We sell measuring equipment through dealers to subcontract machine shops, which have to prove milled housings and castings before they ship them.
We need a bridge coordinate measuring machine that runs under computer control.

1. Travel of 800 mm across, 1,000 mm front to back and 600 mm vertically. Workpieces 800 mm wide must pass between the legs.
2. A table for workpieces of 500 kg, with M8 clamping threads on a 300 mm grid to suit our fixture kits, and its top no more than 900 mm above the floor.
3. Carry a motorised indexing probe head with a 12 mm shank; head and tooling together weigh up to 4 kg.
4. 300 mm/s on each linear axis.
5. Length error within 4 µm plus 5 µm per metre, verified to ISO 10360-2, in a room at 18 to 22 °C.
6. Stand within 1.5 m wide by 2.0 m deep, under a 3.0 m ceiling. No more than 1,200 kg without the workpiece.
7. Customers have shop air at 0.55 MPa or more on a 10 mm hose. Use no more than 150 l/min.
8. Work with our free-standing controller, which holds the motor amplifiers and the stop button and supplies 24 V. Everything passes through one 16 B industrial connector.
9. If the stop button is pressed, or air or power fails, every axis must stop, nothing may drop and the guides must not be damaged.
10. Keep cables, hoses and drive parts covered on the operator's side.
11. A dealer's technician must be able to set up, adjust and repair it on site with hand tools.
12. 200 machines a year. We have machining, grinding, sheet-metal, paint and assembly shops, and buy from foundries, extruders, plastics moulders, forges, stone lappers, spring makers, electronics assemblers and the usual automation suppliers.

The designer's answer:

**What has to move**

The first choice is whether the bridge or the table travels. A moving table needs at least 1,000 mm of table plus 1,000 mm of travel, which uses up the 2.0 m depth before any end structure. It would also accelerate a 500 kg workpiece. So the bridge moves and the stone stands still.

I choose 1 m/s², which reaches 300 mm/s in 45 mm. I estimate 93 kg moving front to back with full tooling. The motor's own inertia adds about 7 kg, so Y needs 100 N. X needs about 37 N and Z about 16 N once its weight is balanced.

For micrometres I want guides without stick-slip, and the shop has air, so all three axes float on air pads on ground or lapped faces. Each pad rocks on the ball end of an M10 x 1 stud with a lock nut, so a technician can set it with a spanner and a screwdriver.

**Guiding the bridge from one edge**

The granite has a dovetail under its right edge. Two steel yokes, 447 mm apart, each carry one pad on the table top and two on the 45° flanks. One flank pad of each yoke is sprung to 300 N. The left leg only needs one pad on the table, so it can be a slim 60 x 100 mm box section. Guiding on both edges would make the bridge fight any difference between them.

The stone's length follows: 476 mm over the yokes, 1,000 mm of travel, and 32 mm of buffer and overtravel at each end make 1,540 mm. It is 1,100 mm wide and 175 mm thick.

One-sided guiding costs yaw stiffness. With the carriage at the far left, its 30 kg sits 925 mm from the guide. At 1 m/s² that gives 28 N·m, or 62 N at each yoke, before the beam's share and the lever of the belt, which pulls 133 mm outside the guide. That is why the yokes are 29 mm steel plate and not aluminium.

**A triangular beam**

A square tube of the same wall and weight would be about 12 % stiffer than my triangle. But it needs four guide faces and two sprung pads. On a triangle, one sprung pad at the back pulls the carriage onto both other faces, so I grind three faces and set one spring. The pads on the front, with the belt between them, span 202 mm. A side of 240 mm leaves 212 mm flat between its rounded edges.

With 10 mm walls, not counting the rounded corners, the second moment is about 27.6 x 10⁶ mm⁴. A 300 N carriage at mid-span then bends the beam 300 x 1,027³ / (48 x 69,000 x 27.6 x 10⁶) = 3.6 µm. That repeats, so the error map can take it out.

Solid granite with the same faces would weigh 82 kg against 22 kg. Y would then need about 160 N, beyond the drive's 150 N peak. The beam is therefore a 6061 extrusion, milled, ground, hard anodised and lapped. The 62 mm square ram is made the same way.

There are seven pads on Y, six on X and seven on Z, in four diameters from 28 to 70 mm. At 0.45 MPa I estimate that these carry 170, 340, 560 and 1,000 N. The table pads see up to 900 N and the flank pads 510 N of their 560, so those margins are thin. The lift must be measured, and larger pads drawn if it falls short.

**One drive, three times**

A ball screw would push its runout into a floating slide. I use a toothed belt, coupled through a 2 mm steel blade that is stiff along the travel and yields across it. One unit serves all axes: a 0.2 N·m motor, a 12 to 72 tooth reduction and a 16-tooth pulley of 5 mm pitch.

- Force: 0.2 x 6 / 0.0127 = 94 N, or about 87 N after losses. The Y acceleration lasts 0.3 s and draws on the 150 N peak.
- Speed: 300 / 80 x 6 gives 1,350 rpm at the motor.
- Shaft: two strands at 150 N pull 24 mm beyond the 10 mm shoulder. 7,200 N·mm / 98 mm³ = 73 MPa, which the 0.3 mm fillet raises about 2.4 times, to 175 MPa. Quenched and tempered 42CrMo4 bears some 500 MPa in rotating bending.

**Holding up the ram**

A counterweight would add its mass to the carriage and need changing with the tooling. An air cylinder inside the ram, of 20 mm bore and 8 mm rod, has 264 mm². It lifts the 53 N of ram, head and probe at 0.2 MPa and the full 86 N at 0.33 MPa. Its rod hangs on a thin wire rope, so that it hardly pushes the ram aside. If its air fails, a spring-applied brake on the Z motor holds 0.4 x 6 / 0.0127 = 189 N.

The stop loop runs through two pressure switches and the stop button to relays on an interlock board. When they drop, the motors are shorted and the brake shuts. The pads must float until the bridge stands, which I estimate at 0.6 s. They use 2 l/s of free air, so a 2 l receiver behind a check valve falls by only about 0.1 MPa in a second.

**Making 200 a year**

The drive leg and saddle are awkward hollow or hooked shapes, so they are sand-cast in A356, with 1 to 1.5° of draft and about 3 mm of stock on the joint faces. Each has its stud seats or joints milled afterwards. The drive brackets and most plates are milled or cut from 6061. Flat and folded covers are laser-cut, which needs no tools. The end caps have compound shapes and are moulded in ABS in aluminium tools, with walls of about 3 mm. The carriage's front shell is vacuum-formed. Motors, belts, scales, readers, air fittings and the probe head are bought.

Two junction boards gather the readers, the X and Z limit switches and the head into one 40-core trunk. It runs with the Z motor's cable and the air lines through one chain beside the table and a second behind the beam.

**Building and reaching it**

The stand comes first, then the stone on three isolators, then the drive leg with its yokes slid onto the dovetail. The beam follows and is levelled by the left leg's stud, through a window. Saddle, ram guide, ram and tower come next, then drives, harness, head and covers. Where two dowels can't be reamed through both pieces, one sits in a slot, so that scatter in their spacing can't jam the joint. For service, hatches open on the left leg's stud and the tower's board, the caps uncover the X and Y drives, and the carriage's fascia pulls off over the screws of the shell that covers the Z drive.

**Check against the brief**

- Travel: met, with 2 mm more at each end. With the probe pointing down, the stylus meets the table some 65 mm before Z ends; that last part serves a probe swung aside.
- Passage: met, about 909 mm between the legs.
- Table: M8 grid met; top at 780 mm. 500 kg met for a load centred anywhere between the three isolators. At the table's middle it puts about 6 kN on the left isolator. Centred over that one, its 4.9 kN and up to about 4.0 kN of stone and bridge make 8.9 kN, which would overload an 8 kN mount, so all three are rated at 12 kN. Their stiffer rubber may let more floor vibration through, which has yet to be worked out.
- Tooling of 4 kg: met for the ram and its counterbalance, at 0.33 MPa from a regulator that reaches 0.4. The flange's reamed bore takes the 12 mm shank. The chosen head turns with only 0.45 N·m, so it takes light probes; heavier tooling needs a stronger head.
- Speed: met by calculation on all three axes: 1,350 rpm of about 3,340 (70 W / 0.2 N·m), and at most 100 N of the 150 N peak.
- Accuracy: to be tested to ISO 10360-2 at 20 °C, and missed at 18 or 22 °C as it stands. The aluminium beam stretches its clamped scale more than a steel workpiece grows: (23 - 11.5) x 2 x 0.8 = 18 µm over the X travel, against 8 allowed. Temperature sensors on beam, ram, stone and workpiece, and a correction in the controller, must be added before release. Still to be worked out are the sensors' places, their wiring, as all 40 cores of the trunk are taken, and whether the controller can read them. I estimate the bridge's yaw mode at about 15 Hz and would like 20, so it may need time to settle before a touch, a wait still to be measured and programmed.
- Space: met, at 1,316 x 1,748 x 2,650 mm. Mass: estimated at 1,070 kg, to be weighed.
- Air: 20 pads at up to 6 l/min make 120 l/min of the 150 allowed; to be tested. The inlet takes the 10 mm hose. The regulator's 0.45 MPa leaves 0.1 MPa for the filters.
- Controller: met, with one 16 B socket in the rear panel.
- Stopping: the brake holds 2.2 times the ram's full weight; stopping time and float time are to be tested. After 0.6 s, at 0.39 MPa, the flank pads still carry about 565 N at half film, against at most 510 N at 1 m/s². Undamaged guides aren't shown yet, as a shorted motor brakes hardest at first, at about 2 m/s²: the pad loads there must be worked out, and resistors added to the short circuit if they are too high.
- Covers: met at the front, where belts, cables and hoses are hidden. The air unit stands open on the stand's right side, with its leads and hoses. Guarding of the slot beside the stone is missed: it stays open where the yokes pass, so dirt and fingers can enter it. The yokes could crush a finger there, so bellows in front of and behind the drive leg must close the slot before release. Each has to open over 1,004 mm and fold into about 78 mm as the end caps stand. The folds still have to be worked out, and with them how much longer the caps must be, for which 2,000 - 1,748 = 252 mm of depth is free.
- Service with hand tools: met for studs, belts and boards. Missed for the carriage's hood, which is drawn lifting off to 3,830 mm, above the 3.0 m ceiling; a lower way out or a split hood must be found before release. The yokes and foot plate are reamed together and must be replaced as a set, as must the left leg and its bonded shoe.

The model lacks the temperature sensors, their correction, the bellows and a way to take the hood off under the ceiling.

design.py (build123d, millimetres) builds the pieces and their assembly, and ends with product, the parts list, where each made piece names the folder of its shop programs. Its other words: bodies: what moves as one, the first standing still; joins: how the copies of a body hold; joints: a tree, each at 0 in the pose drawn; stops: copies that meet at the end of a range; couples: gears, screws, belts and cables; cables: drawn only; order: each copy with the way it comes from, and how far; show: about six seconds of the product at work; carries: the load of its use; yearly: how many are made in a year; spec: the ratings, loads, sizes and flows of such a product; drives: what moves each axis; tools: tool points with their payload; tolerances: datums, sizes and fits that matter, by piece. Part 1 of 5:

FILE: design.py
"""Moving-bridge coordinate measuring machine, 800 x 1000 x 600 mm, on twenty air bearings."""

import math
from collections import defaultdict, namedtuple
from contextlib import contextmanager

from build123d import *


SIDES = (-1, 1)
RIGHT, LEFT, REAR, FRONT, UP, DOWN = (1, 0, 0), (-1, 0, 0), (0, 1, 0), (0, -1, 0), (0, 0, 1), (0, 0, -1)

# Metric threads, ISO 273 medium clearance holes, ISO 4762 and ISO 7380 heads, ISO 4032 and ISO 4035 nuts
PITCH = {2: 0.4, 3: 0.5, 4: 0.7, 5: 0.8, 6: 1, 8: 1.25, 10: 1.5, 16: 2}
CLEARANCE = {3: 3.4, 4: 4.5, 5: 5.5, 6: 6.6, 8: 9}
CAP_HEAD = {3: (5.5, 2.5), 4: (7, 3), 5: (8.5, 4), 6: (10, 5), 8: (13, 6)}  # diameter, key
BUTTON_HEAD = {3: (5.7, 1.65, 2), 4: (7.6, 2.2, 2.5), 5: (9.5, 2.75, 3), 6: (10.5, 3.3, 4), 8: (14, 4.4, 5)}  # diameter, height, key
NUT = {4: (7, 3.2), 8: (13, 4), 10: (16, 5), 16: (24, 8)}  # across flats, height
WASHER, WIDE_WASHER = (8.4, 16, 1.6), (6.4, 18, 1.6)  # ISO 7089 for M8, ISO 7093 for M6
DRILL_POINT = 140
SETTING = 0.8  # the way by which a motor or a reader can be shifted under its screws
DOWEL_D, DOWEL_L = 6, 16
DOWEL_SLOT_L, DOWEL_SLOT_W = 8, 6.03  # a sliding fit on an ISO 2338 m6 pin

# Axes, and where they stand
X_TRAVEL, Y_TRAVEL, Z_TRAVEL = 800, 1000, 600
OVERTRAVEL = 2  # from each end of the travel to its buffer; the limit switch trips half way
TABLE_Z = 780
FIELD_X = 505  # middle of the measuring volume
RAM_X, RAM_Y, RAM_Z = 492, 630, 395  # head flange; z above the table
Y_TO_FRONT, RAM_LOWEST = 520, 150

# Granite table
TABLE_W, TABLE_L, TABLE_T = 1100, 1540, 175
VEE_X, VEE_Z, VEE_PAD = -70, -185, 57  # dovetail's apex from the right top edge, pads up its flanks
GROOVE_X, GROOVE_Z = -175, -115
INSERT_PITCH, INSERT_Y, INSERT_D, INSERT_L, INSERT_SUNK, GLUE_LINE = 300, 100, 14, 20, 0.5, 0.1
END_INSERTS = [(-150, -40), (-60, -40), (-70, -125)]
TAPE_W, TAPE_T, TAPE_X = 48, 0.2, (120, 946)

# Stand
STAND_X, STAND_Y = (130, 850), (340, 1200)
POST, POST_WALL, POST_R, POST_Z = 80, 4, 8, (72, 548)
RAIL_W, RAIL_H, RAIL_Z = 60, 80, (140, 508)
STAND_PLATE_T, ISOLATOR_H, ANTI_TIP_GAP = 12, 32, 2.5
PANEL_T, PANEL_Z, PANEL_WRAP, PANEL_LAP, PANEL_SCREW_Z = 1.5, (85, 545), 26, 12, (200, 440)
STAND_W, STAND_L = STAND_X[1] - STAND_X[0], STAND_Y[1] - STAND_Y[0]
AIR_Z, AIR_BODY, AIR_BOSS, AIR_BORE = 380, 44, (19, 6), 6
PORT_D, PORT_PITCH, PORT_L = 13.16, 1.337, 8  # G1/4, ISO 228
FITTING_FLATS, NIPPLE_L, INLET_L, CHECK_VALVE_L = 17, 5, 22, 40
AIR_PITCH = AIR_BODY + 2 * AIR_BOSS[1] + NIPPLE_L
RECEIVER_AT, RECEIVER_D, RECEIVER_L, RECEIVER_AXIS, RECEIVER_PORT, RECEIVER_SCREWS = (1020, 270), 100, 280, 56, 18, (180, 50)
SOCKET_AT, SOCKET_CUT, SOCKET_SCREWS = (-60, 300), (82, 36), (103, 32)  # 16 B bulkhead housing
INTERLOCK_AT = (130, 300)

# Boards
BOARD_T, BOARD_EDGE, BOARD_POST_D, BOARD_POST_L = 1.6, 5, 4.2, 10
INTERLOCK_SIZE, JUNCTION_SIZE = (160, 120), (100, 64)
INTERLOCK_PROPS = [(18, 52), (0, -8)]  # two more posts take the push of the motor plugs

# Air bearings; heights are from the guide face
# At 0.45 MPa and this film the four sizes carry 1000, 560, 340 and 170 N, and a sixth more at half the film.
# Loads in N over the whole travel, with and without tooling, at 1 m/s2 on all axes. No pad lifts at a drive's peak force:
#   Y: table pads 600 to 900, flank pads 90 to 510, support leg 160 to 470, closing pads 300
#   X: lower front pads 110 to 260, upper 200 to 410, bottom pads 140 to 240, closing pad 600, set high to hold the overhanging ram
#   Z: the small pair 50 to 75, the other fixed pads 100 to 140, closing pads 240
FILM = 0.01
HEAVY_PAD, LARGE_PAD, MEDIUM_PAD, SMALL_PAD = 70, 52, 40, 28
PAD_T, PAD_POCKET_D, PAD_FLOOR, PAD_FEED_Z = 13, 13, 8, 4
JETS, JET_D, JET_CIRCLE, FEED_D, FEED_PLUG_L = 4, 0.4, 0.6, 2.5, 4  # 4 to 6 l/min a pad
AIR_GROOVE, GROOVE_ARC = (1, 0.02), 75  # each jet has its own groove, which holds too little air to hammer
SEAT_D, SEAT_H, SEAT_CONE_D = 12.9, 6, 7
Springs = namedtuple("Springs", "count thickness free fitted")
SPRING_D, SPRINGS = (6.2, 12.5), {"Y": Springs(2, 0.7, 2, 1.81), "X": Springs(2, 0.7, 2, 1.6), "Z": Springs(3, 0.5, 2.55, 1.93)}
STUD_D, STUD_PITCH, BALL_R, STUD_NECK, STUD_SLOT = 10, 1, 3, 1.5, (1.5, 2)
STUD_L = {"Short stud": 27, "Long stud": 41}
PAD_ROOM, SHORT_REACH, LONG_REACH = 18, 30, 44  # housing's inner face, and the lock nut's seat

# Drive unit, the same on all three axes; z runs along its shaft
ANGLE_T, ANGLE_LEG, ANGLE_ROOT, ANGLE_BOLT_Z = 8, 50, 2, -38
DRIVE_X, DRIVE_Y, DRIVE_BOLTS, MOTOR_Y = (-38, 32), (-40, 94), (-32, 30), 64
MOTOR_D, MOTOR_L, MOTOR_PILOT, MOTOR_SHAFT, MOTOR_PCD = 50, 88, 22, 5, 38
BRAKE_MOTOR_L = 116
PINION_TEETH, WHEEL_TEETH, PULLEY_TEETH = 12, 72, 16  # HTD 3M, 3M and 5M
PINION_D, WHEEL_D, PULLEY_D = 10.7, 68, 24.3
TOOTH_PITCH, TOOTH_W, TOOTH_H = 5, 3.2, 2.2
WHEEL_Z, HUB_SCREW_Z, PULLEY_Z = (3, 12), 16, (21, 33)
PINION_SCREW_Z, MOTOR_SHAFT_END = -1, 13
BELT_W, BELT_T, BELT_Z = 10, 1.6, 27
SHAFT_D, JOURNAL_D, SHAFT_COLLAR_D, SHAFT_FILLET, SHAFT_FLAT, HUB_D = 10, 12, 16, 0.3, 0.5, 20  # the belt's 300 N bend it to 73 MPa
BEARING = {6001: (12, 17, 17.5, 28, 8), 688: (8, 10.6, 11, 16, 5)}  # bore, inner ring, outer ring's bore, outside, width
(BEARING_D, BEARING_W), (RETURN_BEARING_D, RETURN_BEARING_W), AXLE_D = BEARING[6001][3:], BEARING[688][3:], BEARING[688][0]
BEARING_Z, BEARING_PILOT, BEARING_LIP_D = (-46, -14), 2, 24
END_PLAY, DRAW_UP = 0.1, 0.4  # of the outer rings; and how far a shaft ends short of the stack that its screw clamps
HOUSING_D, HOUSING_L, HOUSING_FLANGE, HOUSING_PCD = 36, 40, (50, 5), 43
RETURN_X, RETURN_W, RETURN_BOLTS, RETURN_SLOT = 19, 40, (-11, 11), (-2, 4)
AXLE_SHANK_D, AXLE_COLLAR, AXLE_THREAD, AXLE_RELIEF = 10, (16, 18.5), (-18, -7.5), (6.2, 2)
PULLEY_FLANGE, RETURN_TRACK = (30, 1.5), 12
RETURN_SPIGOT_D, RETURN_LIP = 19, (17.6, 1, 0.5)  # the lip's bore, and its height before and after staking
HUB_END = PULLEY_Z[0] - PULLEY_FLANGE[1]
STRAND = PULLEY_D / 2 + BELT_T  # pulley's axis to the belt's back

# Belt coupling; x runs along the belt, y out of its back
CLAMP_L, CLAMP_W, CLAMP_T, CLAMP_PLATE_T, CLAMP_TEETH = 76, 23, 18, 14, 15
CLAMP_SCREWS, BLADE_T, BLADE_NECK = (27.5, 8), 2, 17
LUG_X, LUG_Y, LUG_Z = (16, 38), (2, 33), (19, 33)

# Scales, readers, buffers and limit switches
SCALE_W, SCALE_T = 8, 0.2
ZONE_STRIP, ZONE_OFFSET = (65, 3, 0.5), 6  # beside both ends of each scale; the reader senses it over the last 50 mm of travel
READER_X, READER_W, READER_Z, READER_SCREWS = (6, 42), 16, (1, 34), (15, 35)
BRACKET_T, READER_BRACKET_W, READER_FOOT_Z = 2, 24, 24
BUFFER_L, X_BUFFER_L = 30, 25  # they give 2 mm at the slow zone's 50 mm/s, and 3 to a stalled drive; there is room for 8
BUFFERS = {"Buffer": (20, BUFFER_L, 6), "X buffer": (15, X_BUFFER_L, 4)}  # diameter, length, stud
SWITCH_D, SWITCH_L, MAGNET = 8, 45, (6, 3)
SWITCH_TRIP, SWITCH_PASS = 16, (10, 8)  # from a magnet that comes head on; gap and offset to one that passes
YOKE_MAGNET_PROUD, YOKE_TRIP = 2, 20  # on steel the magnet stands proud, and trips the switch from further off

# Y guide cover and drive, from the table's right top edge
Y_PLATE_T, Y_PLATE_X, Y_PLATE_Z = 12, (-184.7, 36), (-246, 0.8)
Y_COVER_T = 2
Y_COVER_LINE = [(-170, -248), (87, -248), (104, -75), (91, 0), (77, 0)]
Y_ARM_Z, Y_GUARD_AT, Y_GUARD_LIP, Y_GUARD_SCREWS = (-45, -9), (48, -50), 18, (30, 65)
Y_CAP_L, CAP_WALL, MOULD_DRAFT = 104, 3, 0.75
Y_CAP_TOP, Y_CAP_SCREWS = 4, (-122, -62)
Y_CAP_OUTLINE = [(-188, -255), (91, -255), (108, -75), (94.5, Y_CAP_TOP), (-188, Y_CAP_TOP)]
Y_CAP_SLOT, Y_CAP_SEAM = (2, 77, 72), [(58, 0), (12, -251)]
Y_BELT_Z, Y_SCALE_Z, Y_SCALE_Y = -105, -45, (70, 1100)
Y_BUFFER_AT, Y_SWITCH_AT = (22, -25), (-5, -165)

# Drive foot and leg; z is above the table
LEG_X, LEG_COVER_W, LEG_COVER_T = 1065, 162, 2
LEG_FRONT = [(740, 824), (674, 136), (528, 82), (528, 10)]
LEG_BACK = [(1050, 10), (1050, 163), (922, 776)]
LEG_SCREW_Y = (779, 1012)
TOE_TAB = (49, 5)  # width and drop of the toe's edge over the slot
COVER_LUG, COVER_LUG_DOWN = (24, 11, 8), 120
FOOT_W = LEG_COVER_W - 2 * LEG_COVER_T
YOKE_T, YOKE_Y, YOKE_WEB, YOKE_KEEL = 29, (552, 999), 4, 30  # ground from 30 plate
TABLE_PAD_AHEAD = 1  # of each yoke's middle, so that both pads clear the leg cover
YOKE_BOLTS, YOKE_DOWELS, FOOT_WINDOW = (-57, 0, 55), (-18, 40), ((-20, 68), (780, 910))
LEG_W, LEG_WALL, LEG_RIM, LEG_BASE, LEG_TOP = 110, 8, 22, (705, 985), (45, 200)
LEG_WINDOWS = [(840, 190, 120), (833, 400, 95), (827, 600, 70)]  # y, z, diameter
LEG_BOLT_X, LEG_BOLT_IN, DRAFT, STOCK, CORE_PRINT = 42, 14, 1.5, 3, 30
HEAD_PLATE_T, HEAD_PLATE_B, HEAD_BOLT_X, CABLE_WAY_D = 24, (38, 210), 68, 50

# Support leg
SUPPORT_X, SUPPORT_Y, SUPPORT_W, SUPPORT_D, SUPPORT_WALL, SUPPORT_R = 38, 788, 60, 100, 3, 8
SUPPORT_LIFT, SUPPORT_NECK = 4, 12
PLUG_W, PLUG_D, PLUG_H = 53.8, 84, 70
SUPPORT_WINDOW_W, SUPPORT_WINDOW_TOP, LEG_HATCH_LAP, LEG_HATCH_T = 72, 96, 5, 1.5

# Beam: an equilateral triangle. u runs up its front, t down its back, b back along its underside
BEAM_X, BEAM_Y, BEAM_Z = (5, 1145), 712, 1623  # the sharp front corner
BEAM_SIDE, BEAM_SLOPE, BEAM_R = 240, 45, 8
BEAM_WALL, BEAM_INNER_R, BEAM_END_SCREW, TRACK_STOCK = 10, 18, 13, 1
UNDER_SLOPE = 60 - BEAM_SLOPE
BEAM_L, BEAM_MID = BEAM_X[1] - BEAM_X[0], sum(BEAM_X) / 2
X_BELT_U, X_DRIVE_N, X_SCALE_B, X_SCALE_X = 81.5, -14, 80, (100, 966)
SCALE_CLAMP, SCALE_CLAMP_SCREW = (18, 32, 0.8), 12
SLIT_U, SLIT_W = X_BELT_U + STRAND + BLADE_T / 2, 4
BELT_COVER_W, BELT_COVER_H, BELT_COVER_T, BELT_COVER_SCREW = 36, 28, 1.5, 27.75
BLOCK_L, BLOCK_SLOT, BLOCK_SLOT_Y, BLOCK_GAP, BLOCK_SCREW_U = 30, (8, 20.5), 12, X_BUFFER_L + OVERTRAVEL, 122
X_SWITCH_U, SWITCH_LEAD_D, SWITCH_LEAD_X = 105, 14, 45
END_PLATE_T, END_REAR, END_TOP, END_BOTTOM, END_BEVEL = 8, 338, 162, -45, 22
BEAM_CAP_L, BLISTER_L, CAP_BEVEL = {-1: 76, 1: 100}, {-1: 46, 1: 75}, 28
CAP_BOSSES = [(203, -20), (218, 118), (308, 55)]
DUCT_W, DUCT_T, DUCT_LIP, DUCT_PORT = 58, 2.5, 30, 10
BEAM_OUTLET, BEAM_BOARD_AT = (1090, 150), (1050, 90)

# Carriage
SADDLE_HALF, ARM_HALF, GUSSET_HALF, SADDLE_WALL, SADDLE_LIFT = 86, 68, 58, 15, 32
SADDLE_TOE, ARM_TIP, GUSSET_Z = 19, 162, (45, 143)
LOWER_TRACK, UPPER_TRACK, BOTTOM_TRACK, REAR_TRACK = 34.5, 190, 185, 100
LOWER_PAD_X, BOTTOM_PAD_X = 70, 50
SADDLE_BOLT_X, SADDLE_BOLT_Z, SPOT_FACE_D = 35, (897, 978), 20
GUIDE_Z, GUIDE_WINDOW, Z_PAD_Z, Z_PAD_PAIR = (770, 1103), (64, 70), (790, 925, 1060), 14.5
Z_SIDE_PAD_Y = -4  # clear of the scale
TOWER_T, TOWER_FOOT, TOWER_FRONT, TOWER_SCREWS = 3, 1072, -45, (-32, 8)
TOWER_WINDOWS, TOWER_WINDOW_Y = [(1100, 1180), (1220, 1380), (1420, 1580), (1620, 1740)], (-20, 38)
TOP_PLATE_T, Z_DRIVE_X, Z_DRIVE_Z, Z_SCALE_Y, Z_BUFFER_X = 15, 10, 1030, 22, -18
CHAIN_END, CHAIN_PITCH, CHAIN_BAR = (40, 44, 20), 20, (8, 1.5)  # the end link's length, width and height
X_CHAIN_Y, X_CHAIN_Z, X_CHAIN_FIXED = 309, 120, 620
Y_CHAIN_X, Y_CHAIN_Z, Y_CHAIN_FIXED = 62, -160, 920

# Carriage covers; y is from the ram's axis, z above the table
HOOD_T, HOOD_POST_L, HOOD_POST_Y, HOOD_SEAM, HOOD_GAP = 1.5, 85, 46, 30, 9
COVER_Z, COVER_BEVEL, CHIN_REAR, CHIN_POST_L = (738.5, 1870), (40, 35), 99, 30
HOOD_BACK = [(365, 1018), (365, 1130), (140, 1320), (140, COVER_Z[1]), (HOOD_SEAM, COVER_Z[1])]
HOOD_R, SEAM_GAP = 30, 0.5
HATCH_WINDOW, HATCH_LAP, CLINCH = (180, 200), 20, (5.4, 7.9, 2)  # over the junction board; the nut's hole, body and height
SHELL_Y, SHELL_HALF, SHELL_T, SHELL_R, SHELL_LEAN = -164, 115, 2.5, 12, 9
SHELL_FACET = (22, 12)  # width and depth of the shoulder along each front edge
SHELL_POST_L, SHELL_POST_X, SHELL_POST_Z = 95, 20, 1080
FASCIA_W, FASCIA_Z, FASCIA_T, FASCIA_LAP, RECESS_D = 96, (975, 1830), 1.5, 8, 5.5
FASTENER_Z, FASCIA_GRIP = (1020, 1260, 1500, 1740), 15  # the recess runs out above the fascia, for the fingers
RAM_SLOT, RAM_SLOT_R = 72, 3

# Ram and counterbalance
RAM_W, RAM_R = 62, 1.5
RAM_L, RAM_WALL, RAM_CORNER, RAM_SCREW = 975, 5, 12, 24.5
FLANGE_T, FLANGE_BOSS, SHANK_D, SHANK_L, SHANK_SCREW_Z = 10, (28, 28), 12, 36, 24
FLANGE_PILOT, SHANK_NOTCH, HEAD_PLUG, HEAD_SOCKET = 2, (6, 1), (5.5, 6), (8, 9.6, 20)  # the socket's thread, collar and length
RAM_CAP_T, RAM_CAP_TAIL, LEAD_Y, LEAD_HOLE_D = 12, 45, 19, 10
HEAD_LEAD_D, CLIP_W, CLIP_T, CLIP_EYE = 4, 8, 2, (8, 3.5)
CYLINDER_D, CYLINDER_BORE, CYLINDER_L, CYLINDER_NOSE, ROD_D = 24, 20, 660, 16, 8
ROD_HEAD_D, ROD_HEAD_Z, ROD_PORT_Z = 16, (-21, 9), -7  # from the top plate's underside
HANGER_POST_L, HANGER_POST_Y, HANGER_PLATE, WIRE_D, WIRE_STUD, BALANCE_HOSE_X = 50, 20, (16, 54, 3), 1.5, (4, 8), 36
GUIDE_HALF = RAM_W / 2 + SHORT_REACH
HOOD_HALF = GUIDE_HALF + TOWER_T + HOOD_POST_L + HOOD_T
TOP_PLATE_Z = RAM_LOWEST + Z_TRAVEL + FLANGE_T + RAM_L + RAM_CAP_T + OVERTRAVEL + BUFFER_L
Z_BELT_Y = DRIVE_X[0] - GUIDE_HALF
ROD_L = Z_TRAVEL + OVERTRAVEL + BUFFER_L + RAM_CAP_T + 25

# Probe head; z is below the flange. M8 probe thread, M2 stylus thread
HEAD_W, HEAD_TOP, HEAD_PIVOT, HEAD_BARREL_R, HEAD_BARREL_X = 58, 38, 70, 30, (-20, 28)
HEAD_DISC_X, HEAD_ARM_Z, HEAD_SEAM = (-36, -20.1), (-117, -104), (-5.5, -5)
PROBE_D, EXTENSION_L, PROBE_L, STYLUS_L, STYLUS_BALL = 13.2, 36, 41, 20, 4

# Workpiece and its stands
CONE_H, LARGE_CONES, SMALL_CONE = 86, [(503, 785), (645, 668)], (508, 445)


# ---- Places

TOP = Pos(0, 0, TABLE_Z)
EDGE = Pos(TABLE_W, 0, TABLE_Z)
BEAM = Pos(0, BEAM_Y, BEAM_Z)
CARRIAGE = Pos(RAM_X, RAM_Y, TABLE_Z)
RAM = CARRIAGE * Pos(0, 0, RAM_Z)
FLIP = Rot(180, 0, 0)


def facing(point, z, x=None):
    """A place at point, with its z axis along z."""
    return Location(Plane(point, x_dir=x or (REAR if abs(z[0]) > 0.5 else RIGHT), z_dir=z))


def toward(at, direction=UP):
    """A direction of the place at, in the frame round it."""
    return (at * Pos(*direction)).position - at.position


def on_front(x, u, n=0):
    return BEAM * Rot(BEAM_SLOPE, 0, 0) * Pos(x, u, n)


def on_rear(x, t, n=0):
    return on_front(x, BEAM_SIDE) * Rot(-120, 0, 0) * Pos(0, t, n)


def on_under(x, b, n=0):
    return on_front(x, 0) * Rot(120, 0, 0) * Pos(0, -b, n)


def in_section(at):
    """y and z of a place, from the beam's front corner."""
    return at.position.Y - BEAM_Y, at.position.Z - BEAM_Z


def under_beam(y, n=0):
    """Height of the plane that lies n below the beam."""
    slope = math.radians(UNDER_SLOPE)
    return BEAM_Z - (y - BEAM_Y) * math.tan(slope) - n / math.cos(slope)


def on_vee(side, along, n=0):
    """x and z of a point that is along a dovetail flank from the apex, and n off it."""
    return VEE_X + side * (along + n) / math.sqrt(2), VEE_Z + (along - n) / math.sqrt(2)


def span(ends):
    return ends[1] - ends[0]


def middle(ends):
    return sum(ends) / 2


def about(width, centre=0):
    return centre - width / 2, centre + width / 2


# ---- Sketches and features


def outline(corners, plane=Plane.XY):
    """A sketch through corners (u, v), or (u, v, radius) where they are rounded."""
    ends = []
    for before, here, after in zip([corners[-1], *corners], corners, [*corners[1:], corners[0]]):
        point = Vector(*here[:2])
        back, on = ((Vector(*other[:2]) - point).normalized() for other in (before, after))
        radius, half = here[2] if len(here) > 2 else 0, math.radians(back.get_angle(on)) / 2
        reach = radius / math.tan(half)
        crown = point + (back + on).normalized() * (radius / math.sin(half) - radius) if radius else None
        ends.append((point + back * reach, crown, point + on * reach))
    with BuildSketch(plane) as sketch:
        with BuildLine():
            for (start, crown, end), (following, _, _) in zip(ends, [*ends[1:], ends[0]]):
                if crown is not None:
                    ThreePointArc(start, crown, end)
                if (following - end).length > 1e-6:
                    Line(end, following)
        make_face()
    return sketch.sketch


def rounded(corners, radius):
    return [(*corner[:2], radius) for corner in corners]


def rectangle(us, vs, radius=0):
    return rounded([(us[0], vs[0]), (us[1], vs[0]), (us[1], vs[1]), (us[0], vs[1])], radius)


def inset(corners, by, closed=True):
    """The corners of a line that runs by to the left of the given one; by may differ from side to side."""
    points, out = [Vector(*corner[:2]) for corner in corners], []
    lefts = [Vector(0, 0, 1).cross(b - a).normalized() for a, b in zip(points, [*points[1:], points[0]])]
    shifts = by if isinstance(by, tuple) else (by,) * len(points)
    for k, point in enumerate(points):
        a, b, p, q = lefts[k - 1], lefts[k], shifts[k - 1], shifts[k]
        if not closed and k in (0, len(points) - 1):
            shift = a * p if k else b * q
        else:
            shift = Vector(p * b.Y - q * a.Y, q * a.X - p * b.X) / a.cross(b).Z
        out.append((point.X + shift.X, point.Y + shift.Y))
    return out


def folded(line, thickness, radius=None):
    """The section of a sheet that lies to the left of line, bent with the inside radius given."""
    radius, points = radius or thickness, [Vector(*point) for point in line]
    lefts = [(b - a).cross(c - b).Z > 0 for a, b, c in zip(points, points[1:], points[2:])]
    near = [0, *(radius + thickness * left for left in lefts), 0]
    far = [0, *(radius + thickness * (not left) for left in lefts), 0]
    return [(*p, r) for p, r in zip(line, near)] + [(*p, r) for p, r in zip(inset(line, thickness, False), far)][::-1]


def prism(corners, ends, plane=Plane.XY, mode=Mode.ADD):
    """Extrudes an outline between two coordinates of the axis that is square to the plane."""
    way = Vector(*(abs(v) for v in plane.z_dir))
    start = Plane(way * ends[0], x_dir=plane.x_dir, z_dir=plane.z_dir)
    extrude(outline(corners, start), span(ends), dir=way, mode=mode)


def block(xs, ys, zs, radius=0, mode=Mode.ADD):
    prism(rectangle(xs, ys, radius), zs, mode=mode)


def rod(d, ends, at=Location(), mode=Mode.ADD):
    with Locations(at * Pos(0, 0, middle(ends))):
        Cylinder(d / 2, span(ends), mode=mode)


def hexagon(flats, ends, mode=Mode.ADD):
    with BuildSketch(Plane.XY.offset(ends[0])) as sketch:
        RegularPolygon(flats / 2, 6, major_radius=False)
    extrude(sketch.sketch, span(ends), mode=mode)


def turned(profile, at=Location(), mode=Mode.ADD):
    """Revolves a profile of (diameter, z) or (diameter, z, corner radius) about the z axis of at."""
    plane = Plane(at.position, x_dir=toward(at, RIGHT), z_dir=toward(at, FRONT))
    revolve(outline([(p[0] / 2, *p[1:]) for p in profile], plane), Axis(at.position, toward(at)), mode=mode)


def drafted(corners, xs, draft=DRAFT, mode=Mode.ADD):
    """A cast wall: an outline on the parting plane x = 0, drawn to both sides."""
    inward = math.copysign(1, sum(a[0] * b[1] - a[1] * b[0] for a, b in zip(corners, [*corners[1:], corners[0]])))
    sections = []
    for x in (xs[0], 0, xs[1]):
        moved = inset(corners, inward * abs(x) * math.tan(math.radians(draft)))
        sections.append(outline([(*point, *corner[2:]) for point, corner in zip(moved, corners)], Plane.YZ.offset(x)))
    loft(sections, ruled=True, mode=mode)


def tapered(corners, ends, plane):
    """A moulded wall: like prism, but the anticlockwise outline draws in toward the second end."""
    way = Vector(*(abs(v) for v in plane.z_dir))
    moved = inset(corners, abs(span(ends)) * math.tan(math.radians(MOULD_DRAFT)))
    outlines = corners, [(*point, *corner[2:]) for point, corner in zip(moved, corners)]
    loft([outline(each, Plane(way * end, x_dir=plane.x_dir, z_dir=plane.z_dir)) for each, end in zip(outlines, ends)], ruled=True)


# ---- Holes. A screw, pin or stud in the assembly gives its holes to the pieces that it joins

Bore = namedtuple("Bore", "at along d depth kind pitch")  # kind: through, blind, flat, ream, dowel, tap, tap through
HOLES, DOWEL_SLOTS = defaultdict(list), {}


def pilot(hole):
    """Diameter and full depth of the drilling, and the depth that a tap or reamer then goes to."""
    if hole.kind.startswith("tap"):
        depth = hole.depth + 2.5 * hole.pitch * (hole.kind == "tap through")
        return round(hole.d - hole.pitch + 0.001, 1), depth + 2 * hole.pitch, depth
    if hole.kind in ("ream", "dowel"):
        depth = hole.depth + (hole.kind == "ream")
        return round(hole.d - 0.2, 1), depth + 0.5, depth
    return hole.d, hole.depth + 0.5 * (hole.kind == "through"), 0


def point_length(d):
    return d / 2 / math.tan(math.radians(DRILL_POINT / 2))


def drill(piece):
    """Cuts the holes of a piece."""
    cutters, mouth = [], -0.05
    for hole in HOLES[piece]:
        d, depth, sized = pilot(hole)
        wall = [(hole.d, mouth), (hole.d, sized), (d, sized)] if sized else [(d, mouth)]
        with BuildPart() as cutter:
            turned([(0, mouth), *wall, (d, depth), (0, depth + point_length(d) * (hole.kind != "flat"))])
        cutters.append(Location(Plane(hole.at, z_dir=hole.along)) * cutter.part)
    if cutters:
        add(cutters, mode=Mode.SUBTRACT)


def cut_dowel_slot(piece):
    mouth, depth = DOWEL_SLOTS[piece]
    with BuildSketch(Plane(mouth)) as sketch:
        SlotOverall(DOWEL_SLOT_L, DOWEL_SLOT_W)
    extrude(sketch.sketch, depth, both=True, mode=Mode.SUBTRACT)


# ---- Copies, bodies and steps of assembly

PLACES, BODIES, BODY_OF, JOINS, STEPS = defaultdict(list), defaultdict(list), {}, [], [[]]


def piece_of(copy):
    return copy.rpartition("-")[0]


def place_of(copy):
    return PLACES[piece_of(copy)][int(copy.rpartition("-")[2]) - 1]


def numbers(vector, digits=4):
    return [round(v, digits) + 0 for v in vector]


def place(piece, body, at):
    PLACES[piece].append(at)
    copy = f"{piece}-{len(PLACES[piece])}"
    BODIES[body].append(copy)
    BODY_OF[copy] = body
    return copy


def step(copies, way, travel):
    """way is the direction that they come from, or a list of straight moves from their place outward."""
    move = {"path": [numbers(leg) for leg in way]} if isinstance(way, list) else {"from": numbers(way, 6), "travel": travel}
    STEPS[-1].append({"put": copies, **(move if STEPS[-1] else {})})


def put(piece, body, at, way=None, travel=60):
    """One copy, which comes along its own z axis unless another way is given."""
    return put_all(piece, body, [at], way, travel)[0]


def put_all(piece, body, places, way=None, travel=60):
    copies = [place(piece, body, at) for at in places]
    step(list(copies), toward(places[0]) if way is None else way, travel)
    return copies


def wind(piece, body, at):
    STEPS[-1].append({"put": [place(piece, body, at)], "in_place": "wound"})
    return BODIES[body][-1]


@contextmanager
def group(name, way=UP, travel=60):
    """What is put inside is built aside, and then brought in as one."""
    STEPS.append([])
    yield
    steps = STEPS.pop()
    STEPS[-1].append({"group": name, "steps": steps})
    step(["@" + name], way, travel)


def join(how, copy, *others):
    JOINS.extend([copy, other, how] for other in others)


def bore(copy, mouth, d, depth, kind="through", pitch=None):
    """A hole in a copy's piece; the z axis of mouth points out of it."""
    at = place_of(copy).inverse() * mouth
    hole = Bore(tuple(numbers(at.position)), tuple(numbers(toward(at, DOWN), 6)), d, round(depth, 2), kind, pitch or PITCH.get(d))
    far = Vector(hole.at) + Vector(hole.along) * depth
    if not any(other == hole or other[2:] == hole[2:] and (far - Vector(other.at)).length < 0.01 for other in HOLES[piece_of(copy)]):
        HOLES[piece_of(copy)].append(hole)


def screws(head, d, length, seats, grip, into, wall=None, sunk=0, play=0):
    """Screws on seats, through grip [(copy, thickness), ...], in blind threads of into, or through its wall. play widens the holes for setting."""
    for seat in seats:
        depth = 0
        if sunk:
            bore(grip[0][0], seat * Pos(0, 0, sunk), CAP_HEAD[d][0] + 1, sunk, "flat")
        for copy, thickness in grip:
            if copy:
                above = 0 if depth else sunk
                bore(copy, seat * Pos(0, 0, above - depth), round(CLEARANCE[d] + play, 1), thickness + above)
            depth += thickness
        bore(into, seat * Pos(0, 0, -depth), d, wall or math.ceil(length - depth + 1.5 * PITCH[d]), "tap through" if wall else "tap")
    return put_all(f"{head} screw M{d}x{length}", BODY_OF[into], seats, travel=length + sunk + 2)


def dowels(seats, first, wall=None):
    """ISO 2338 pins, pressed half their length into first."""
    for seat in seats:
        bore(first, seat, DOWEL_D, wall or DOWEL_L / 2 + 1, "ream" if wall else "dowel")
    join("press", first, *put_all("Dowel", BODY_OF[first], [seat * Pos(0, 0, -DOWEL_L / 2) for seat in seats], travel=DOWEL_L))


def dowel_holes(seats, second, wall=None):
    for seat in seats:
        bore(second, seat * FLIP, DOWEL_D, wall or DOWEL_L / 2 + 1, "ream" if wall else "dowel")


def dowel_slot_and_hole(seats, second, wall=None):
    """One pin locates the piece in a reamed hole, and the other only clocks it, in a slot that points at the hole."""
    slot, hole = seats
    mouth = facing(slot.position, toward(slot, DOWN), tuple(hole.position - slot.position))
    DOWEL_SLOTS[piece_of(second)] = place_of(second).inverse() * mouth, (wall or DOWEL_L / 2) + 1
    dowel_holes([hole], second, wall)


# ---- Stand


def box_tube(w, h, wall, radius, ends):
    block(about(w), about(h), ends, radius)
    block(about(w - 2 * wall), about(h - 2 * wall), ends, radius - wall, Mode.SUBTRACT)


def make_stand_post():
    with BuildPart() as part:
        box_tube(POST, POST, POST_WALL, POST_R, (0, span(POST_Z)))
        drill("Stand post")
    return part.part


def make_long_rail():
    with BuildPart() as part:
        box_tube(RAIL_W, RAIL_H, POST_WALL, POST_R, about(STAND_L - POST))
        drill("Long rail")
    return part.part


def make_cross_rail():
    with BuildPart() as part:
        box_tube(RAIL_W, RAIL_H, POST_WALL, POST_R, about(STAND_W - POST))
        drill("Cross rail")
    return part.part


def make_stand_plate():
    with BuildPart() as part:
        block(about(POST - POST_WALL), about(POST - POST_WALL), (0, STAND_PLATE_T), POST_R - POST_WALL / 2)
        drill("Stand plate")
    return part.part


PANEL_HALF = (STAND_L + POST) / 2 + PANEL_T
SIDE_PANEL_LINE = [(-PANEL_WRAP, -PANEL_HALF), (PANEL_T, -PANEL_HALF), (PANEL_T, PANEL_HALF), (-PANEL_WRAP, PANEL_HALF)]


def make_side_panel(piece="Side panel"):
    with BuildPart() as part:
        prism(folded(SIDE_PANEL_LINE, PANEL_T), (0, span(PANEL_Z)))
        drill(piece)
    return part.part


def make_air_panel():
    return make_side_panel("Air panel")


def make_front_panel():
    with BuildPart() as part:
        prism(rectangle(about(STAND_W + 2 * PANEL_LAP), (0, span(PANEL_Z)), 2), (0, PANEL_T), Plane.XZ)
        drill("Front panel")
    return part.part


def make_rear_panel():
    with BuildPart() as part:
        prism(rectangle(about(STAND_W + 2 * PANEL_LAP), (0, span(PANEL_Z)), 2), (0, PANEL_T), Plane.XZ)
        window = rectangle(about(SOCKET_CUT[0], SOCKET_AT[0]), about(SOCKET_CUT[1], SOCKET_AT[1] - PANEL_Z[0]), 3)
        prism(window, (0, PANEL_T), Plane.XZ, Mode.SUBTRACT)
        drill("Rear panel")
    return part.part


def make_levelling_foot():
    with BuildPart() as part:
        turned([(0, 0), (90, 0), (90, 12, 3), (30, 24), (16, 24), (16, 95), (0, 95)])
        hexagon(NUT[16][0], (24, 34))
    return part.part


def make_isolator():
    with BuildPart() as part:
        turned([(0, -45), (16, -45), (16, 0), (90, 0), (90, 6), (84, 8), (80, ISOLATOR_H, 4), (0, ISOLATOR_H)])
    return part.part


def make_anti_tip_bolt():
    with BuildPart() as part:
        hexagon(NUT[16][0], (0, 10))
        rod(16, (-60, 0))
    return part.part


# ---- Table


def make_table():
    flank = lambda side, z: (VEE_X + side * (z - VEE_Z), z)
    section = [(-TABLE_W, 0, 1.5), (-TABLE_W, -TABLE_T, 1.5), (GROOVE_X, -TABLE_T), (GROOVE_X, GROOVE_Z, 5), flank(-1, GROOVE_Z),
               flank(-1, -TABLE_T), flank(1, -TABLE_T), flank(1, GROOVE_Z), (0, 0, 1.5)]
    with BuildPart() as part:
        prism(section, (0, TABLE_L), Plane.XZ)
        drill("Table")
    return part.part


INSERT_PROFILE = [(INSERT_D - 1, 0), (INSERT_D, -0.5), (INSERT_D, -INSERT_L)]
INSERT_GROOVES, INSERT_GROOVE = (-8, -15), (INSERT_D - 1.6, 2)  # they key the adhesive


def make_table_insert():
    with BuildPart() as part:
        turned([(0, 0), *INSERT_PROFILE, (0, -INSERT_L)])
        for z in INSERT_GROOVES:
            turned(rectangle((INSERT_GROOVE[0], INSERT_D), (z, z + INSERT_GROOVE[1])), mode=Mode.SUBTRACT)
        drill("Table insert")
    return part.part


def make_strip(length, width, thickness):
    """Self-adhesive tape, or a tape scale."""
    with BuildPart() as part:
        block((0, length), about(width), (0, thickness))
    return part.part


def in_y_cover(z, gap=0):
    """x and z of a point on the inside of the Y cover's upper wall."""
    (x0, z0), (x1, z1) = inset(Y_COVER_LINE, Y_COVER_T + gap, False)[2:4]
    return x0 + (x1 - x0) * (z - z0) / (z1 - z0), z


def make_y_end_plate():
    """Its arm backs the wall of the Y cover."""
    (left, right), (bottom, top) = Y_PLATE_X, Y_PLATE_Z
    arm = [(right, Y_ARM_Z[0], 6), *((*in_y_cover(z, 0.5), 4) for z in Y_ARM_Z), (10, Y_ARM_Z[1], 12)]
    corners = [(left, bottom, 4), (right, bottom, 4), *arm, (0, top, 4), (left, top, 4)]
    with BuildPart() as part:
        prism(corners, (0, Y_PLATE_T), Plane.XZ)
        prism(rectangle((left + 25, -30), (bottom + 25, -150), 12), (0, Y_PLATE_T), Plane.XZ, Mode.SUBTRACT)
        drill("Y end plate")
    return part.part


def make_y_cover():
    with BuildPart() as part:
        prism(folded(Y_COVER_LINE, Y_COVER_T), (-Y_PLATE_T, TABLE_L + Y_PLATE_T), Plane.XZ)
        drill("Y cover")
    return part.part


Y_GUARD_LINE = [in_y_cover(Y_GUARD_AT[1] - Y_GUARD_LIP), in_y_cover(Y_GUARD_AT[1]), Y_GUARD_AT]


def make_y_belt_guard():
    """It roofs the belt under the open slot, and stiffens the cover."""
    with BuildPart() as part:
        prism(folded(Y_GUARD_LINE, Y_COVER_T), (-Y_PLATE_T, TABLE_L + Y_PLATE_T), Plane.XZ)
    return part.part


def make_y_pulley_guard():
    """It closes the slot of a cap above the pulley."""
    left, neck, right, length = -6, 16, 88, Y_CAP_L - 2 * CAP_WALL
    corners = [(neck, 0), (neck, -Y_PLATE_T - 1), (left, -Y_PLATE_T - 1), (left, -length), (right, -length), (right, 0)]
    with BuildPart() as part:
        prism(rounded(corners, 2), about(PANEL_T))
        drill("Y pulley guard")
    return part.part


Y_CAP_RIM = -0.3


def y_cap_form(wall=0):
    """A Y cap as a solid, less wall all round; it is open toward +y."""
    with BuildPart() as part:
        tapered(rounded(inset(Y_CAP_OUTLINE, wall), 5 - wall), (Y_CAP_RIM, wall - Y_CAP_L), Plane.XZ)
        fillet(part.edges().group_by(Axis.Y)[0], 4.5 - wall)
    return part.part


def y_cap_hollow():
    """With the slot that the bridge's foot runs into."""
    left, right, length = Y_CAP_SLOT
    with BuildPart() as part:
        prism([(left - 1, 0), (left, -length, 3), (right, -length, 3), (right + 1, 0)], (-10, 10))
        add(y_cap_form(), mode=Mode.INTERSECT)
        add(y_cap_form(CAP_WALL))
    return part.part


def y_cap():
    seam = 1.6
    with BuildPart() as part:
        add(y_cap_form())
        add(y_cap_hollow(), mode=Mode.SUBTRACT)
        prism(Y_CAP_SEAM + inset(Y_CAP_SEAM, seam, False)[::-1], (-Y_CAP_L, 0.7 - Y_CAP_L), Plane.XZ, Mode.SUBTRACT)
    return part.part


def make_front_cap():
    with BuildPart() as part:
        add(y_cap())
        drill("Front cap")
    return part.part


def make_rear_cap():
    with BuildPart() as part:
        mirror(y_cap(), Plane.XZ)
        drill("Rear cap")
    return part.part


# ---- Air bearings


def pad_profile(d):
    return [(d - 6, PAD_T), (d, PAD_T - 3), (d, 0)]


def make_air_pad(d):
    with BuildPart() as part:
        turned([(0, PAD_FLOOR), (PAD_POCKET_D, PAD_FLOOR), (PAD_POCKET_D, PAD_T - 0.4), (PAD_POCKET_D + 0.8, PAD_T), *pad_profile(d), (0, 0)])
        with BuildSketch():
            with BuildLine(mode=Mode.PRIVATE):
                arc = CenterArc((0, 0), JET_CIRCLE * d / 2, -GROOVE_ARC / 2, GROOVE_ARC)
            with PolarLocations(0, JETS):
                SlotArc(arc, AIR_GROOVE[0])
        extrude(amount=AIR_GROOVE[1], mode=Mode.SUBTRACT)
        drill(f"Air pad {d}")
    return part.part


def make_air_pad_70():
    return make_air_pad(HEAVY_PAD)


def make_air_pad_52():
    return make_air_pad(LARGE_PAD)


def make_air_pad_40():
    return make_air_pad(MEDIUM_PAD)


def make_air_pad_28():
    return make_air_pad(SMALL_PAD)


SEAT_PROFILE = [(SEAT_D - 0.8, SEAT_H), (SEAT_D, SEAT_H - 0.4), (SEAT_D, 0)]


def make_ball_seat():
    with BuildPart() as part:
        turned([(0, SEAT_H - SEAT_CONE_D / 2), (SEAT_CONE_D, SEAT_H), *SEAT_PROFILE, (0, 0)])
    return part.part


def make_stud(piece):
    """The ball's centre is the origin."""
    length, cone = STUD_L[piece], STUD_D / 2 - BALL_R
    with BuildPart() as part:
        turned([(0, -BALL_R), (2 * BALL_R, -BALL_R, BALL_R), (2 * BALL_R, STUD_NECK), (STUD_D, STUD_NECK + cone),
                (STUD_D, length - 0.7), (STUD_D - 1.4, length), (0, length)])
        block(about(2 * STUD_D), about(STUD_SLOT[0]), (length - STUD_SLOT[1], length), mode=Mode.SUBTRACT)
    return part.part


def make_short_stud():
    return make_stud("Short stud")


def make_long_stud():
    return make_stud("Long stud")


def make_disc_springs(axis):
    """DIN 2093 discs in series, at their fitted height."""
    with BuildPart() as part:
        turned(rectangle(SPRING_D, (0, SPRINGS[axis].fitted)))
    return part.part


BARB_THREAD, BARB_L = 3.5, 7


def make_barb(thread=3, flats=4.5, tube=3, passage=1.2):
    with BuildPart() as part:
        hexagon(flats, (0, 2.5))
        rod(thread, (-BARB_THREAD, 0))
        rod(tube, (0, BARB_L))
        rod(passage, (-BARB_THREAD, BARB_L), mode=Mode.SUBTRACT)
    return part.part


MANIFOLD, MANIFOLD_PORTS, MANIFOLD_PITCH, MANIFOLD_SCREWS = (80, 24, 14), 7, 10, 34
LINE_D, TUBE_D, COLLET_L = 8, 3, {8: 12, 3: 8}


def make_manifold():
    """The line passes along x; the outlets point to +y."""
    length, width, height = MANIFOLD
    with BuildPart() as part:
        block(about(length), about(width), (0, height), 2)
        rod(13, about(length + 10), facing((0, 3, height / 2), RIGHT))
        for k in range(MANIFOLD_PORTS):
            port = facing(((k - 3) * MANIFOLD_PITCH, 3, height / 2), REAR)
            rod(7, (0, width / 2 + 2), port)
            rod(2, (0, width / 2 + 2), port, Mode.SUBTRACT)
            rod(TUBE_D, (-COLLET_L[TUBE_D], 0), port * Pos(0, 0, width / 2 + 2), Mode.SUBTRACT)
        rod(6, about(length + 10), facing((0, 3, height / 2), RIGHT), Mode.SUBTRACT)
        for side in SIDES:
            rod(LINE_D, (-COLLET_L[LINE_D], 0), line_mouth(side), Mode.SUBTRACT)
        drill("Manifold")
    return part.part


def line_mouth(side):
    return facing((side * (MANIFOLD[0] / 2 + 5), 3, MANIFOLD[2] / 2), (side, 0, 0))


def outlet_mouth(k):
    return facing(((k - 3) * MANIFOLD_PITCH, MANIFOLD[1] / 2 + 5, MANIFOLD[2] / 2), REAR)


def make_blanking_plug(d):
    with BuildPart() as part:
        turned([(0, -COLLET_L[d]), (d - 1, -COLLET_L[d]), (d, 0.5 - COLLET_L[d]), (d, 2), (d + 2, 2), (d + 2, 6, 1), (0, 6)])
    return part.part


# ---- Drive units


def angle_section(xs):
    """x and z of the aluminium angle that drive and return brackets are cut from."""
    return [(xs[0], -ANGLE_LEG), (xs[0] + ANGLE_T, -ANGLE_LEG), (xs[0] + ANGLE_T, -ANGLE_T, ANGLE_ROOT), (xs[1], -ANGLE_T), (xs[1], 0), (xs[0], 0)]


def make_drive_bracket():
    with BuildPart() as part:
        prism(angle_section(DRIVE_X), DRIVE_Y, Plane.XZ)
        with BuildSketch(), Locations((0, MOTOR_Y)):  # the motor's pilot slides in it to tension the belt
            SlotCenterToCenter(2 * SETTING, MOTOR_PILOT, rotation=90)
        extrude(amount=-ANGLE_T, mode=Mode.SUBTRACT)
        drill("Drive bracket")
    return part.part


def make_return_bracket():
    width = AXLE_SHANK_D + 0.2
    with BuildPart() as part:
        prism(angle_section(about(2 * RETURN_X)), about(RETURN_W), Plane.XZ)
        with BuildSketch(), Locations((middle(RETURN_SLOT), 0)):
            SlotCenterToCenter(span(RETURN_SLOT), width)
        extrude(amount=-ANGLE_T, mode=Mode.SUBTRACT)
        drill("Return bracket")
    return part.part


HOUSING_OUTSIDE = [(HOUSING_D - 1, -HOUSING_L), (HOUSING_D, 0.5 - HOUSING_L), (HOUSING_D, -HOUSING_FLANGE[1]),
                   (HOUSING_FLANGE[0], -HOUSING_FLANGE[1]), (HOUSING_FLANGE[0], 0)]
HOUSING_INSIDE = [(BEARING_D + 1, 0), (BEARING_D, -0.5), (BEARING_D, BEARING_Z[0] + ANGLE_T),
                  (BEARING_LIP_D, BEARING_Z[0] + ANGLE_T), (BEARING_LIP_D, -HOUSING_L)]


def make_bearing_housing():
    with BuildPart() as part:
        turned(HOUSING_OUTSIDE + HOUSING_INSIDE)
        drill("Bearing housing")
    return part.part


INNER_SPACER, OUTER_SPACER = (JOURNAL_D + 0.1, SHAFT_COLLAR_D), (BEARING_LIP_D, BEARING_D - 0.2)  # bore, outside
SPACER_L = span(BEARING_Z) - BEARING_W


def spacer_profile(d):
    return [(d - 0.8, SPACER_L), (d, SPACER_L - 0.4), (d, 0)]


def make_spacer(hole, d):
    """The two are of one length, so that the shaft's screw doesn't load the balls."""
    with BuildPart() as part:
        turned([(hole, SPACER_L), *spacer_profile(d), (hole, 0)])
    return part.part


def make_inner_spacer():
    return make_spacer(*INNER_SPACER)


def make_outer_spacer():
    return make_spacer(*OUTER_SPACER)


SHAFT_Z, SHAFT_COLLAR_Z = (BEARING_Z[0] + DRAW_UP, PULLEY_Z[1] - DRAW_UP), (BEARING_PILOT - ANGLE_T, WHEEL_Z[0])
SHAFT_PROFILE = [(JOURNAL_D - 0.8, SHAFT_Z[0]), (JOURNAL_D, SHAFT_Z[0] + 0.4), (JOURNAL_D, SHAFT_COLLAR_Z[0], SHAFT_FILLET),
                 (SHAFT_COLLAR_D, SHAFT_COLLAR_Z[0]), (SHAFT_COLLAR_D, SHAFT_COLLAR_Z[1]),
                 (SHAFT_D, SHAFT_COLLAR_Z[1], SHAFT_FILLET), (SHAFT_D, SHAFT_Z[1] - 0.4), (SHAFT_D - 0.8, SHAFT_Z[1])]


def make_drive_shaft():
    with BuildPart() as part:
        turned([(0, SHAFT_Z[0]), *SHAFT_PROFILE, (0, SHAFT_Z[1])])
        block((SHAFT_D / 2 - SHAFT_FLAT, SHAFT_D), about(SHAFT_D), (WHEEL_Z[1], SHAFT_Z[1]), mode=Mode.SUBTRACT)
        drill("Drive shaft")
    return part.part

def tooth_gaps(d, teeth, width, depth, ends):
    """Round-bottomed gaps for an HTD belt; the first lies on +x."""
    with BuildSketch(Plane.XY.offset(ends[0])) as gaps, PolarLocations(d / 2, teeth):
        SlotOverall(2 * depth, width)
    extrude(gaps.sketch, span(ends), mode=Mode.SUBTRACT)


def make_drive_pulley():
    with BuildPart() as part:
        rod(PULLEY_D, (0, span(PULLEY_Z)))
        tooth_gaps(PULLEY_D, PULLEY_TEETH, TOOTH_W, TOOTH_H, (0, span(PULLEY_Z)))
        drill("Drive pulley")
    return part.part


def make_inner_flange(hole=SHAFT_D + 0.2):
    with BuildPart() as part:
        turned(rectangle((hole, PULLEY_FLANGE[0]), (0, PULLEY_FLANGE[1])))
    return part.part


def make_outer_flange():
    return make_inner_flange(CLEARANCE[4])


def make_return_flange():
    return make_inner_flange(RETURN_SPIGOT_D + 0.1)


def make_reduction_wheel():
    with BuildPart() as part:
        turned([(SHAFT_D + 1, WHEEL_Z[0]), (WHEEL_D, WHEEL_Z[0]), (WHEEL_D, WHEEL_Z[1]), (HUB_D, WHEEL_Z[1]), (HUB_D, HUB_END), (SHAFT_D, HUB_END),
                (SHAFT_D, WHEEL_Z[0] + 0.5)])
        tooth_gaps(WHEEL_D, WHEEL_TEETH, 1.8, 1.2, WHEEL_Z)
        drill("Reduction wheel")
    return part.part


def make_motor_pinion():
    teeth = (WHEEL_Z[0] - 0.5, WHEEL_Z[1] + 0.3)
    with BuildPart() as part:
        rod(PINION_D, teeth)
        tooth_gaps(PINION_D, PINION_TEETH, 1.8, 1.2, teeth)
        rod(14, (teeth[1], MOTOR_SHAFT_END))
        rod(14, (2 * PINION_SCREW_Z - teeth[0], teeth[0]))
        rod(MOTOR_SHAFT, (-ANGLE_T, MOTOR_SHAFT_END), mode=Mode.SUBTRACT)
        drill("Motor pinion")
    return part.part


ARMATURE_D, ARMATURE_Z = 30, (-ANGLE_T - MOTOR_L + 20, -ANGLE_T - 8)


def make_motor(piece="Motor", length=MOTOR_L):
    back = -ANGLE_T - length
    with BuildPart() as part:
        turned([(0, back), (MOTOR_D, back, 3), (MOTOR_D, -ANGLE_T), (MOTOR_PILOT - 0.05, -ANGLE_T), (MOTOR_PILOT - 0.05, 2 - ANGLE_T),
                (0, 2 - ANGLE_T)])
        rod(ARMATURE_D + 1, (ARMATURE_Z[0] - 0.05, ARMATURE_Z[1] + 0.05), mode=Mode.SUBTRACT)
        rod(MOTOR_SHAFT + 0.06, (back + 5, 0), mode=Mode.SUBTRACT)
        drill(piece)
    return part.part


def make_motor_rotor():
    with BuildPart() as part:
        rod(ARMATURE_D, ARMATURE_Z)
        rod(MOTOR_SHAFT, (ARMATURE_Z[0] - 12, MOTOR_SHAFT_END))
        block((MOTOR_SHAFT / 2 - SHAFT_FLAT, MOTOR_SHAFT), about(MOTOR_SHAFT), (PINION_SCREW_Z - 3, MOTOR_SHAFT_END), mode=Mode.SUBTRACT)
    return part.part


def make_reduction_belt():
    """The belt's back."""
    lean = math.asin((WHEEL_D - PINION_D) / 2 / MOTOR_Y)
    with BuildPart() as part:
        with BuildSketch(Plane.XY.offset(WHEEL_Z[0])):
            for extra, mode in ((1.2, Mode.ADD), (0, Mode.SUBTRACT)):
                large, small = WHEEL_D / 2 + extra, PINION_D / 2 + extra
                a, b = ([(s * r * math.cos(lean), y + r * math.sin(lean)) for s in SIDES] for r, y in ((large, 0), (small, MOTOR_Y)))
                with BuildLine():
                    ThreePointArc(a[0], (0, -large), a[1])
                    Line(a[1], b[1])
                    ThreePointArc(b[1], (0, MOTOR_Y + small), b[0])
                    Line(b[0], a[0])
                make_face(mode=mode)
        extrude(amount=span(WHEEL_Z))
    return part.part


def make_long_belt(centres):
    """The belt's back."""
    with BuildPart() as part:
        with BuildSketch():
            SlotCenterToCenter(centres, 2 * STRAND)
            SlotCenterToCenter(centres, PULLEY_D, mode=Mode.SUBTRACT)
        extrude(amount=BELT_W / 2, both=True)
    return part.part


def make_inner_ring(number):
    d, ring, _, _, width = BEARING[number]
    with BuildPart() as part:
        turned([(d + 0.6, 0), (ring, 0), (ring, width), (d + 0.6, width), (d, width - 0.3), (d, 0.3)])
    return part.part


def make_outer_ring(number):
    _, _, ring, d, width = BEARING[number]
    with BuildPart() as part:
        turned([(ring, 0), (d - 0.6, 0), (d, 0.3), (d, width - 0.3), (d - 0.6, width), (ring, width)])
    return part.part


JOURNAL_Z = about(2 * RETURN_BEARING_W, BELT_Z)
AXLE_PROFILE = [(AXLE_D - 1.6, AXLE_THREAD[0]), (AXLE_D, AXLE_THREAD[0] + 0.8), (AXLE_D, AXLE_THREAD[1]), (AXLE_SHANK_D, AXLE_THREAD[1]),
                (AXLE_SHANK_D, 0), (AXLE_COLLAR[0], 0), AXLE_COLLAR, (AXLE_SHANK_D, AXLE_COLLAR[1]), (AXLE_SHANK_D, JOURNAL_Z[0]),
                (AXLE_D, JOURNAL_Z[0]), (AXLE_D, JOURNAL_Z[1] - DRAW_UP - 0.4), (AXLE_D - 0.8, JOURNAL_Z[1] - DRAW_UP)]


def make_return_axle():
    with BuildPart() as part:
        turned([(0, AXLE_PROFILE[0][1]), *AXLE_PROFILE, (0, AXLE_PROFILE[-1][1])])
        turned(rectangle((AXLE_RELIEF[0], AXLE_D), (AXLE_THREAD[1] - AXLE_RELIEF[1], AXLE_THREAD[1])), mode=Mode.SUBTRACT)
        drill("Return axle")
    return part.part


RETURN_HALF, RETURN_SEAT = RETURN_TRACK / 2 + PULLEY_FLANGE[1], RETURN_BEARING_D - 0.01  # N7
RETURN_INSIDE = [(RETURN_LIP[0], RETURN_HALF), (RETURN_SEAT, RETURN_HALF - 0.8), (RETURN_SEAT, -RETURN_BEARING_W),
                 (13.5, -RETURN_BEARING_W), (13.5, -RETURN_HALF)]
RETURN_OUTSIDE = [(RETURN_SPIGOT_D, RETURN_TRACK / 2), (PULLEY_D, RETURN_TRACK / 2), (PULLEY_D, -RETURN_TRACK / 2),
                  (PULLEY_FLANGE[0], -RETURN_TRACK / 2), (PULLEY_FLANGE[0], -RETURN_HALF)]


def make_return_pulley(lip=RETURN_LIP[2]):
    """It has the drive pulley's teeth. Its lip is staked down over the loose flange, and spreads as it shortens."""
    hole, top = RETURN_LIP[0], RETURN_HALF + lip
    spread = math.sqrt(hole ** 2 + (RETURN_SPIGOT_D ** 2 - hole ** 2) * RETURN_LIP[1] / lip)
    with BuildPart() as part:
        turned([(RETURN_SPIGOT_D, RETURN_HALF), *RETURN_OUTSIDE, *RETURN_INSIDE[::-1]])
        turned(rectangle((hole, spread), (RETURN_HALF, top)))
        tooth_gaps(PULLEY_D, PULLEY_TEETH, TOOTH_W, TOOTH_H, about(RETURN_TRACK))
    return part.part


CLAMP_GAP_W, CLAMP_CHANNEL = 3, BELT_W + 0.4
CLAMP_GAPS = [(k - CLAMP_TEETH // 2) * TOOTH_PITCH for k in range(CLAMP_TEETH)]


def make_belt_clamp():
    """Every tooth of the belt that lies in it has a gap. The gaps run out in the two lands, between the screws."""
    radius = CLAMP_GAP_W / 2
    with BuildPart() as gap:
        prism([(-radius, BELT_T), (-radius, -TOOTH_H, radius), (radius, -TOOTH_H, radius), (radius, BELT_T)], about(CLAMP_CHANNEL))
        for z in about(CLAMP_CHANNEL):
            turned([(0, -TOOTH_H), (CLAMP_GAP_W, -TOOTH_H, radius), (CLAMP_GAP_W, BELT_T), (0, BELT_T)], facing((0, 0, z), REAR))
    with BuildPart() as part:
        block(about(CLAMP_L), (-CLAMP_T, BELT_T), about(CLAMP_W))
        block(about(CLAMP_L), (0, BELT_T), about(CLAMP_CHANNEL), mode=Mode.SUBTRACT)
        with Locations([(x, 0) for x in CLAMP_GAPS]):
            add(gap.part, mode=Mode.SUBTRACT)
        drill("Belt clamp")
    return part.part


def make_clamp_plate():
    with BuildPart() as part:
        block(about(CLAMP_L), (0, CLAMP_PLATE_T), about(CLAMP_W))
        drill("Clamp plate")
    return part.part


def make_coupling_blade():
    left, right = about(CLAMP_L)
    with BuildPart() as part:
        prism(rounded([(left, -CLAMP_W / 2), (right, -CLAMP_W / 2), (right, LUG_Z[1]), (LUG_X[0] + 0.5, LUG_Z[1]),
                       (LUG_X[0] + 0.5, BLADE_NECK), (left, BLADE_NECK)], 1), (0, BLADE_T), Plane.XZ)
        drill("Coupling blade")
    return part.part


def make_coupling_lug():
    with BuildPart() as part:
        block(LUG_X, LUG_Y, LUG_Z)
        drill("Coupling lug")
    return part.part


# ---- Readers, buffers, switches and chain ends

READER_BRACKET_LINE = [(READER_X[1], READER_Z[1] + BRACKET_T), (0, READER_Z[1] + BRACKET_T), (0, PAD_ROOM)]
X_READER_LINE = [(RAM_Y + GUIDE_HALF - BEAM_Y, 2), (RAM_Y + GUIDE_HALF - BEAM_Y, under_beam(RAM_Y + GUIDE_HALF, READER_Z[1] + BRACKET_T) - BEAM_Z),
                 in_section(on_under(0, X_SCALE_B + READER_W / 2, READER_Z[1] + BRACKET_T))]


def make_reader_bracket():
    with BuildPart() as part:
        prism(folded(READER_BRACKET_LINE, BRACKET_T), about(READER_BRACKET_W), Plane.XZ)
        drill("Reader bracket")
    return part.part


def make_reader_arm():
    with BuildPart() as part:
        prism(folded(X_READER_LINE, BRACKET_T), READER_X, Plane.YZ)
        drill("Reader arm")
    return part.part


def make_reader():
    with BuildPart() as part:
        block(READER_X, about(READER_W), READER_Z, 2)
        drill("Reader")
    return part.part
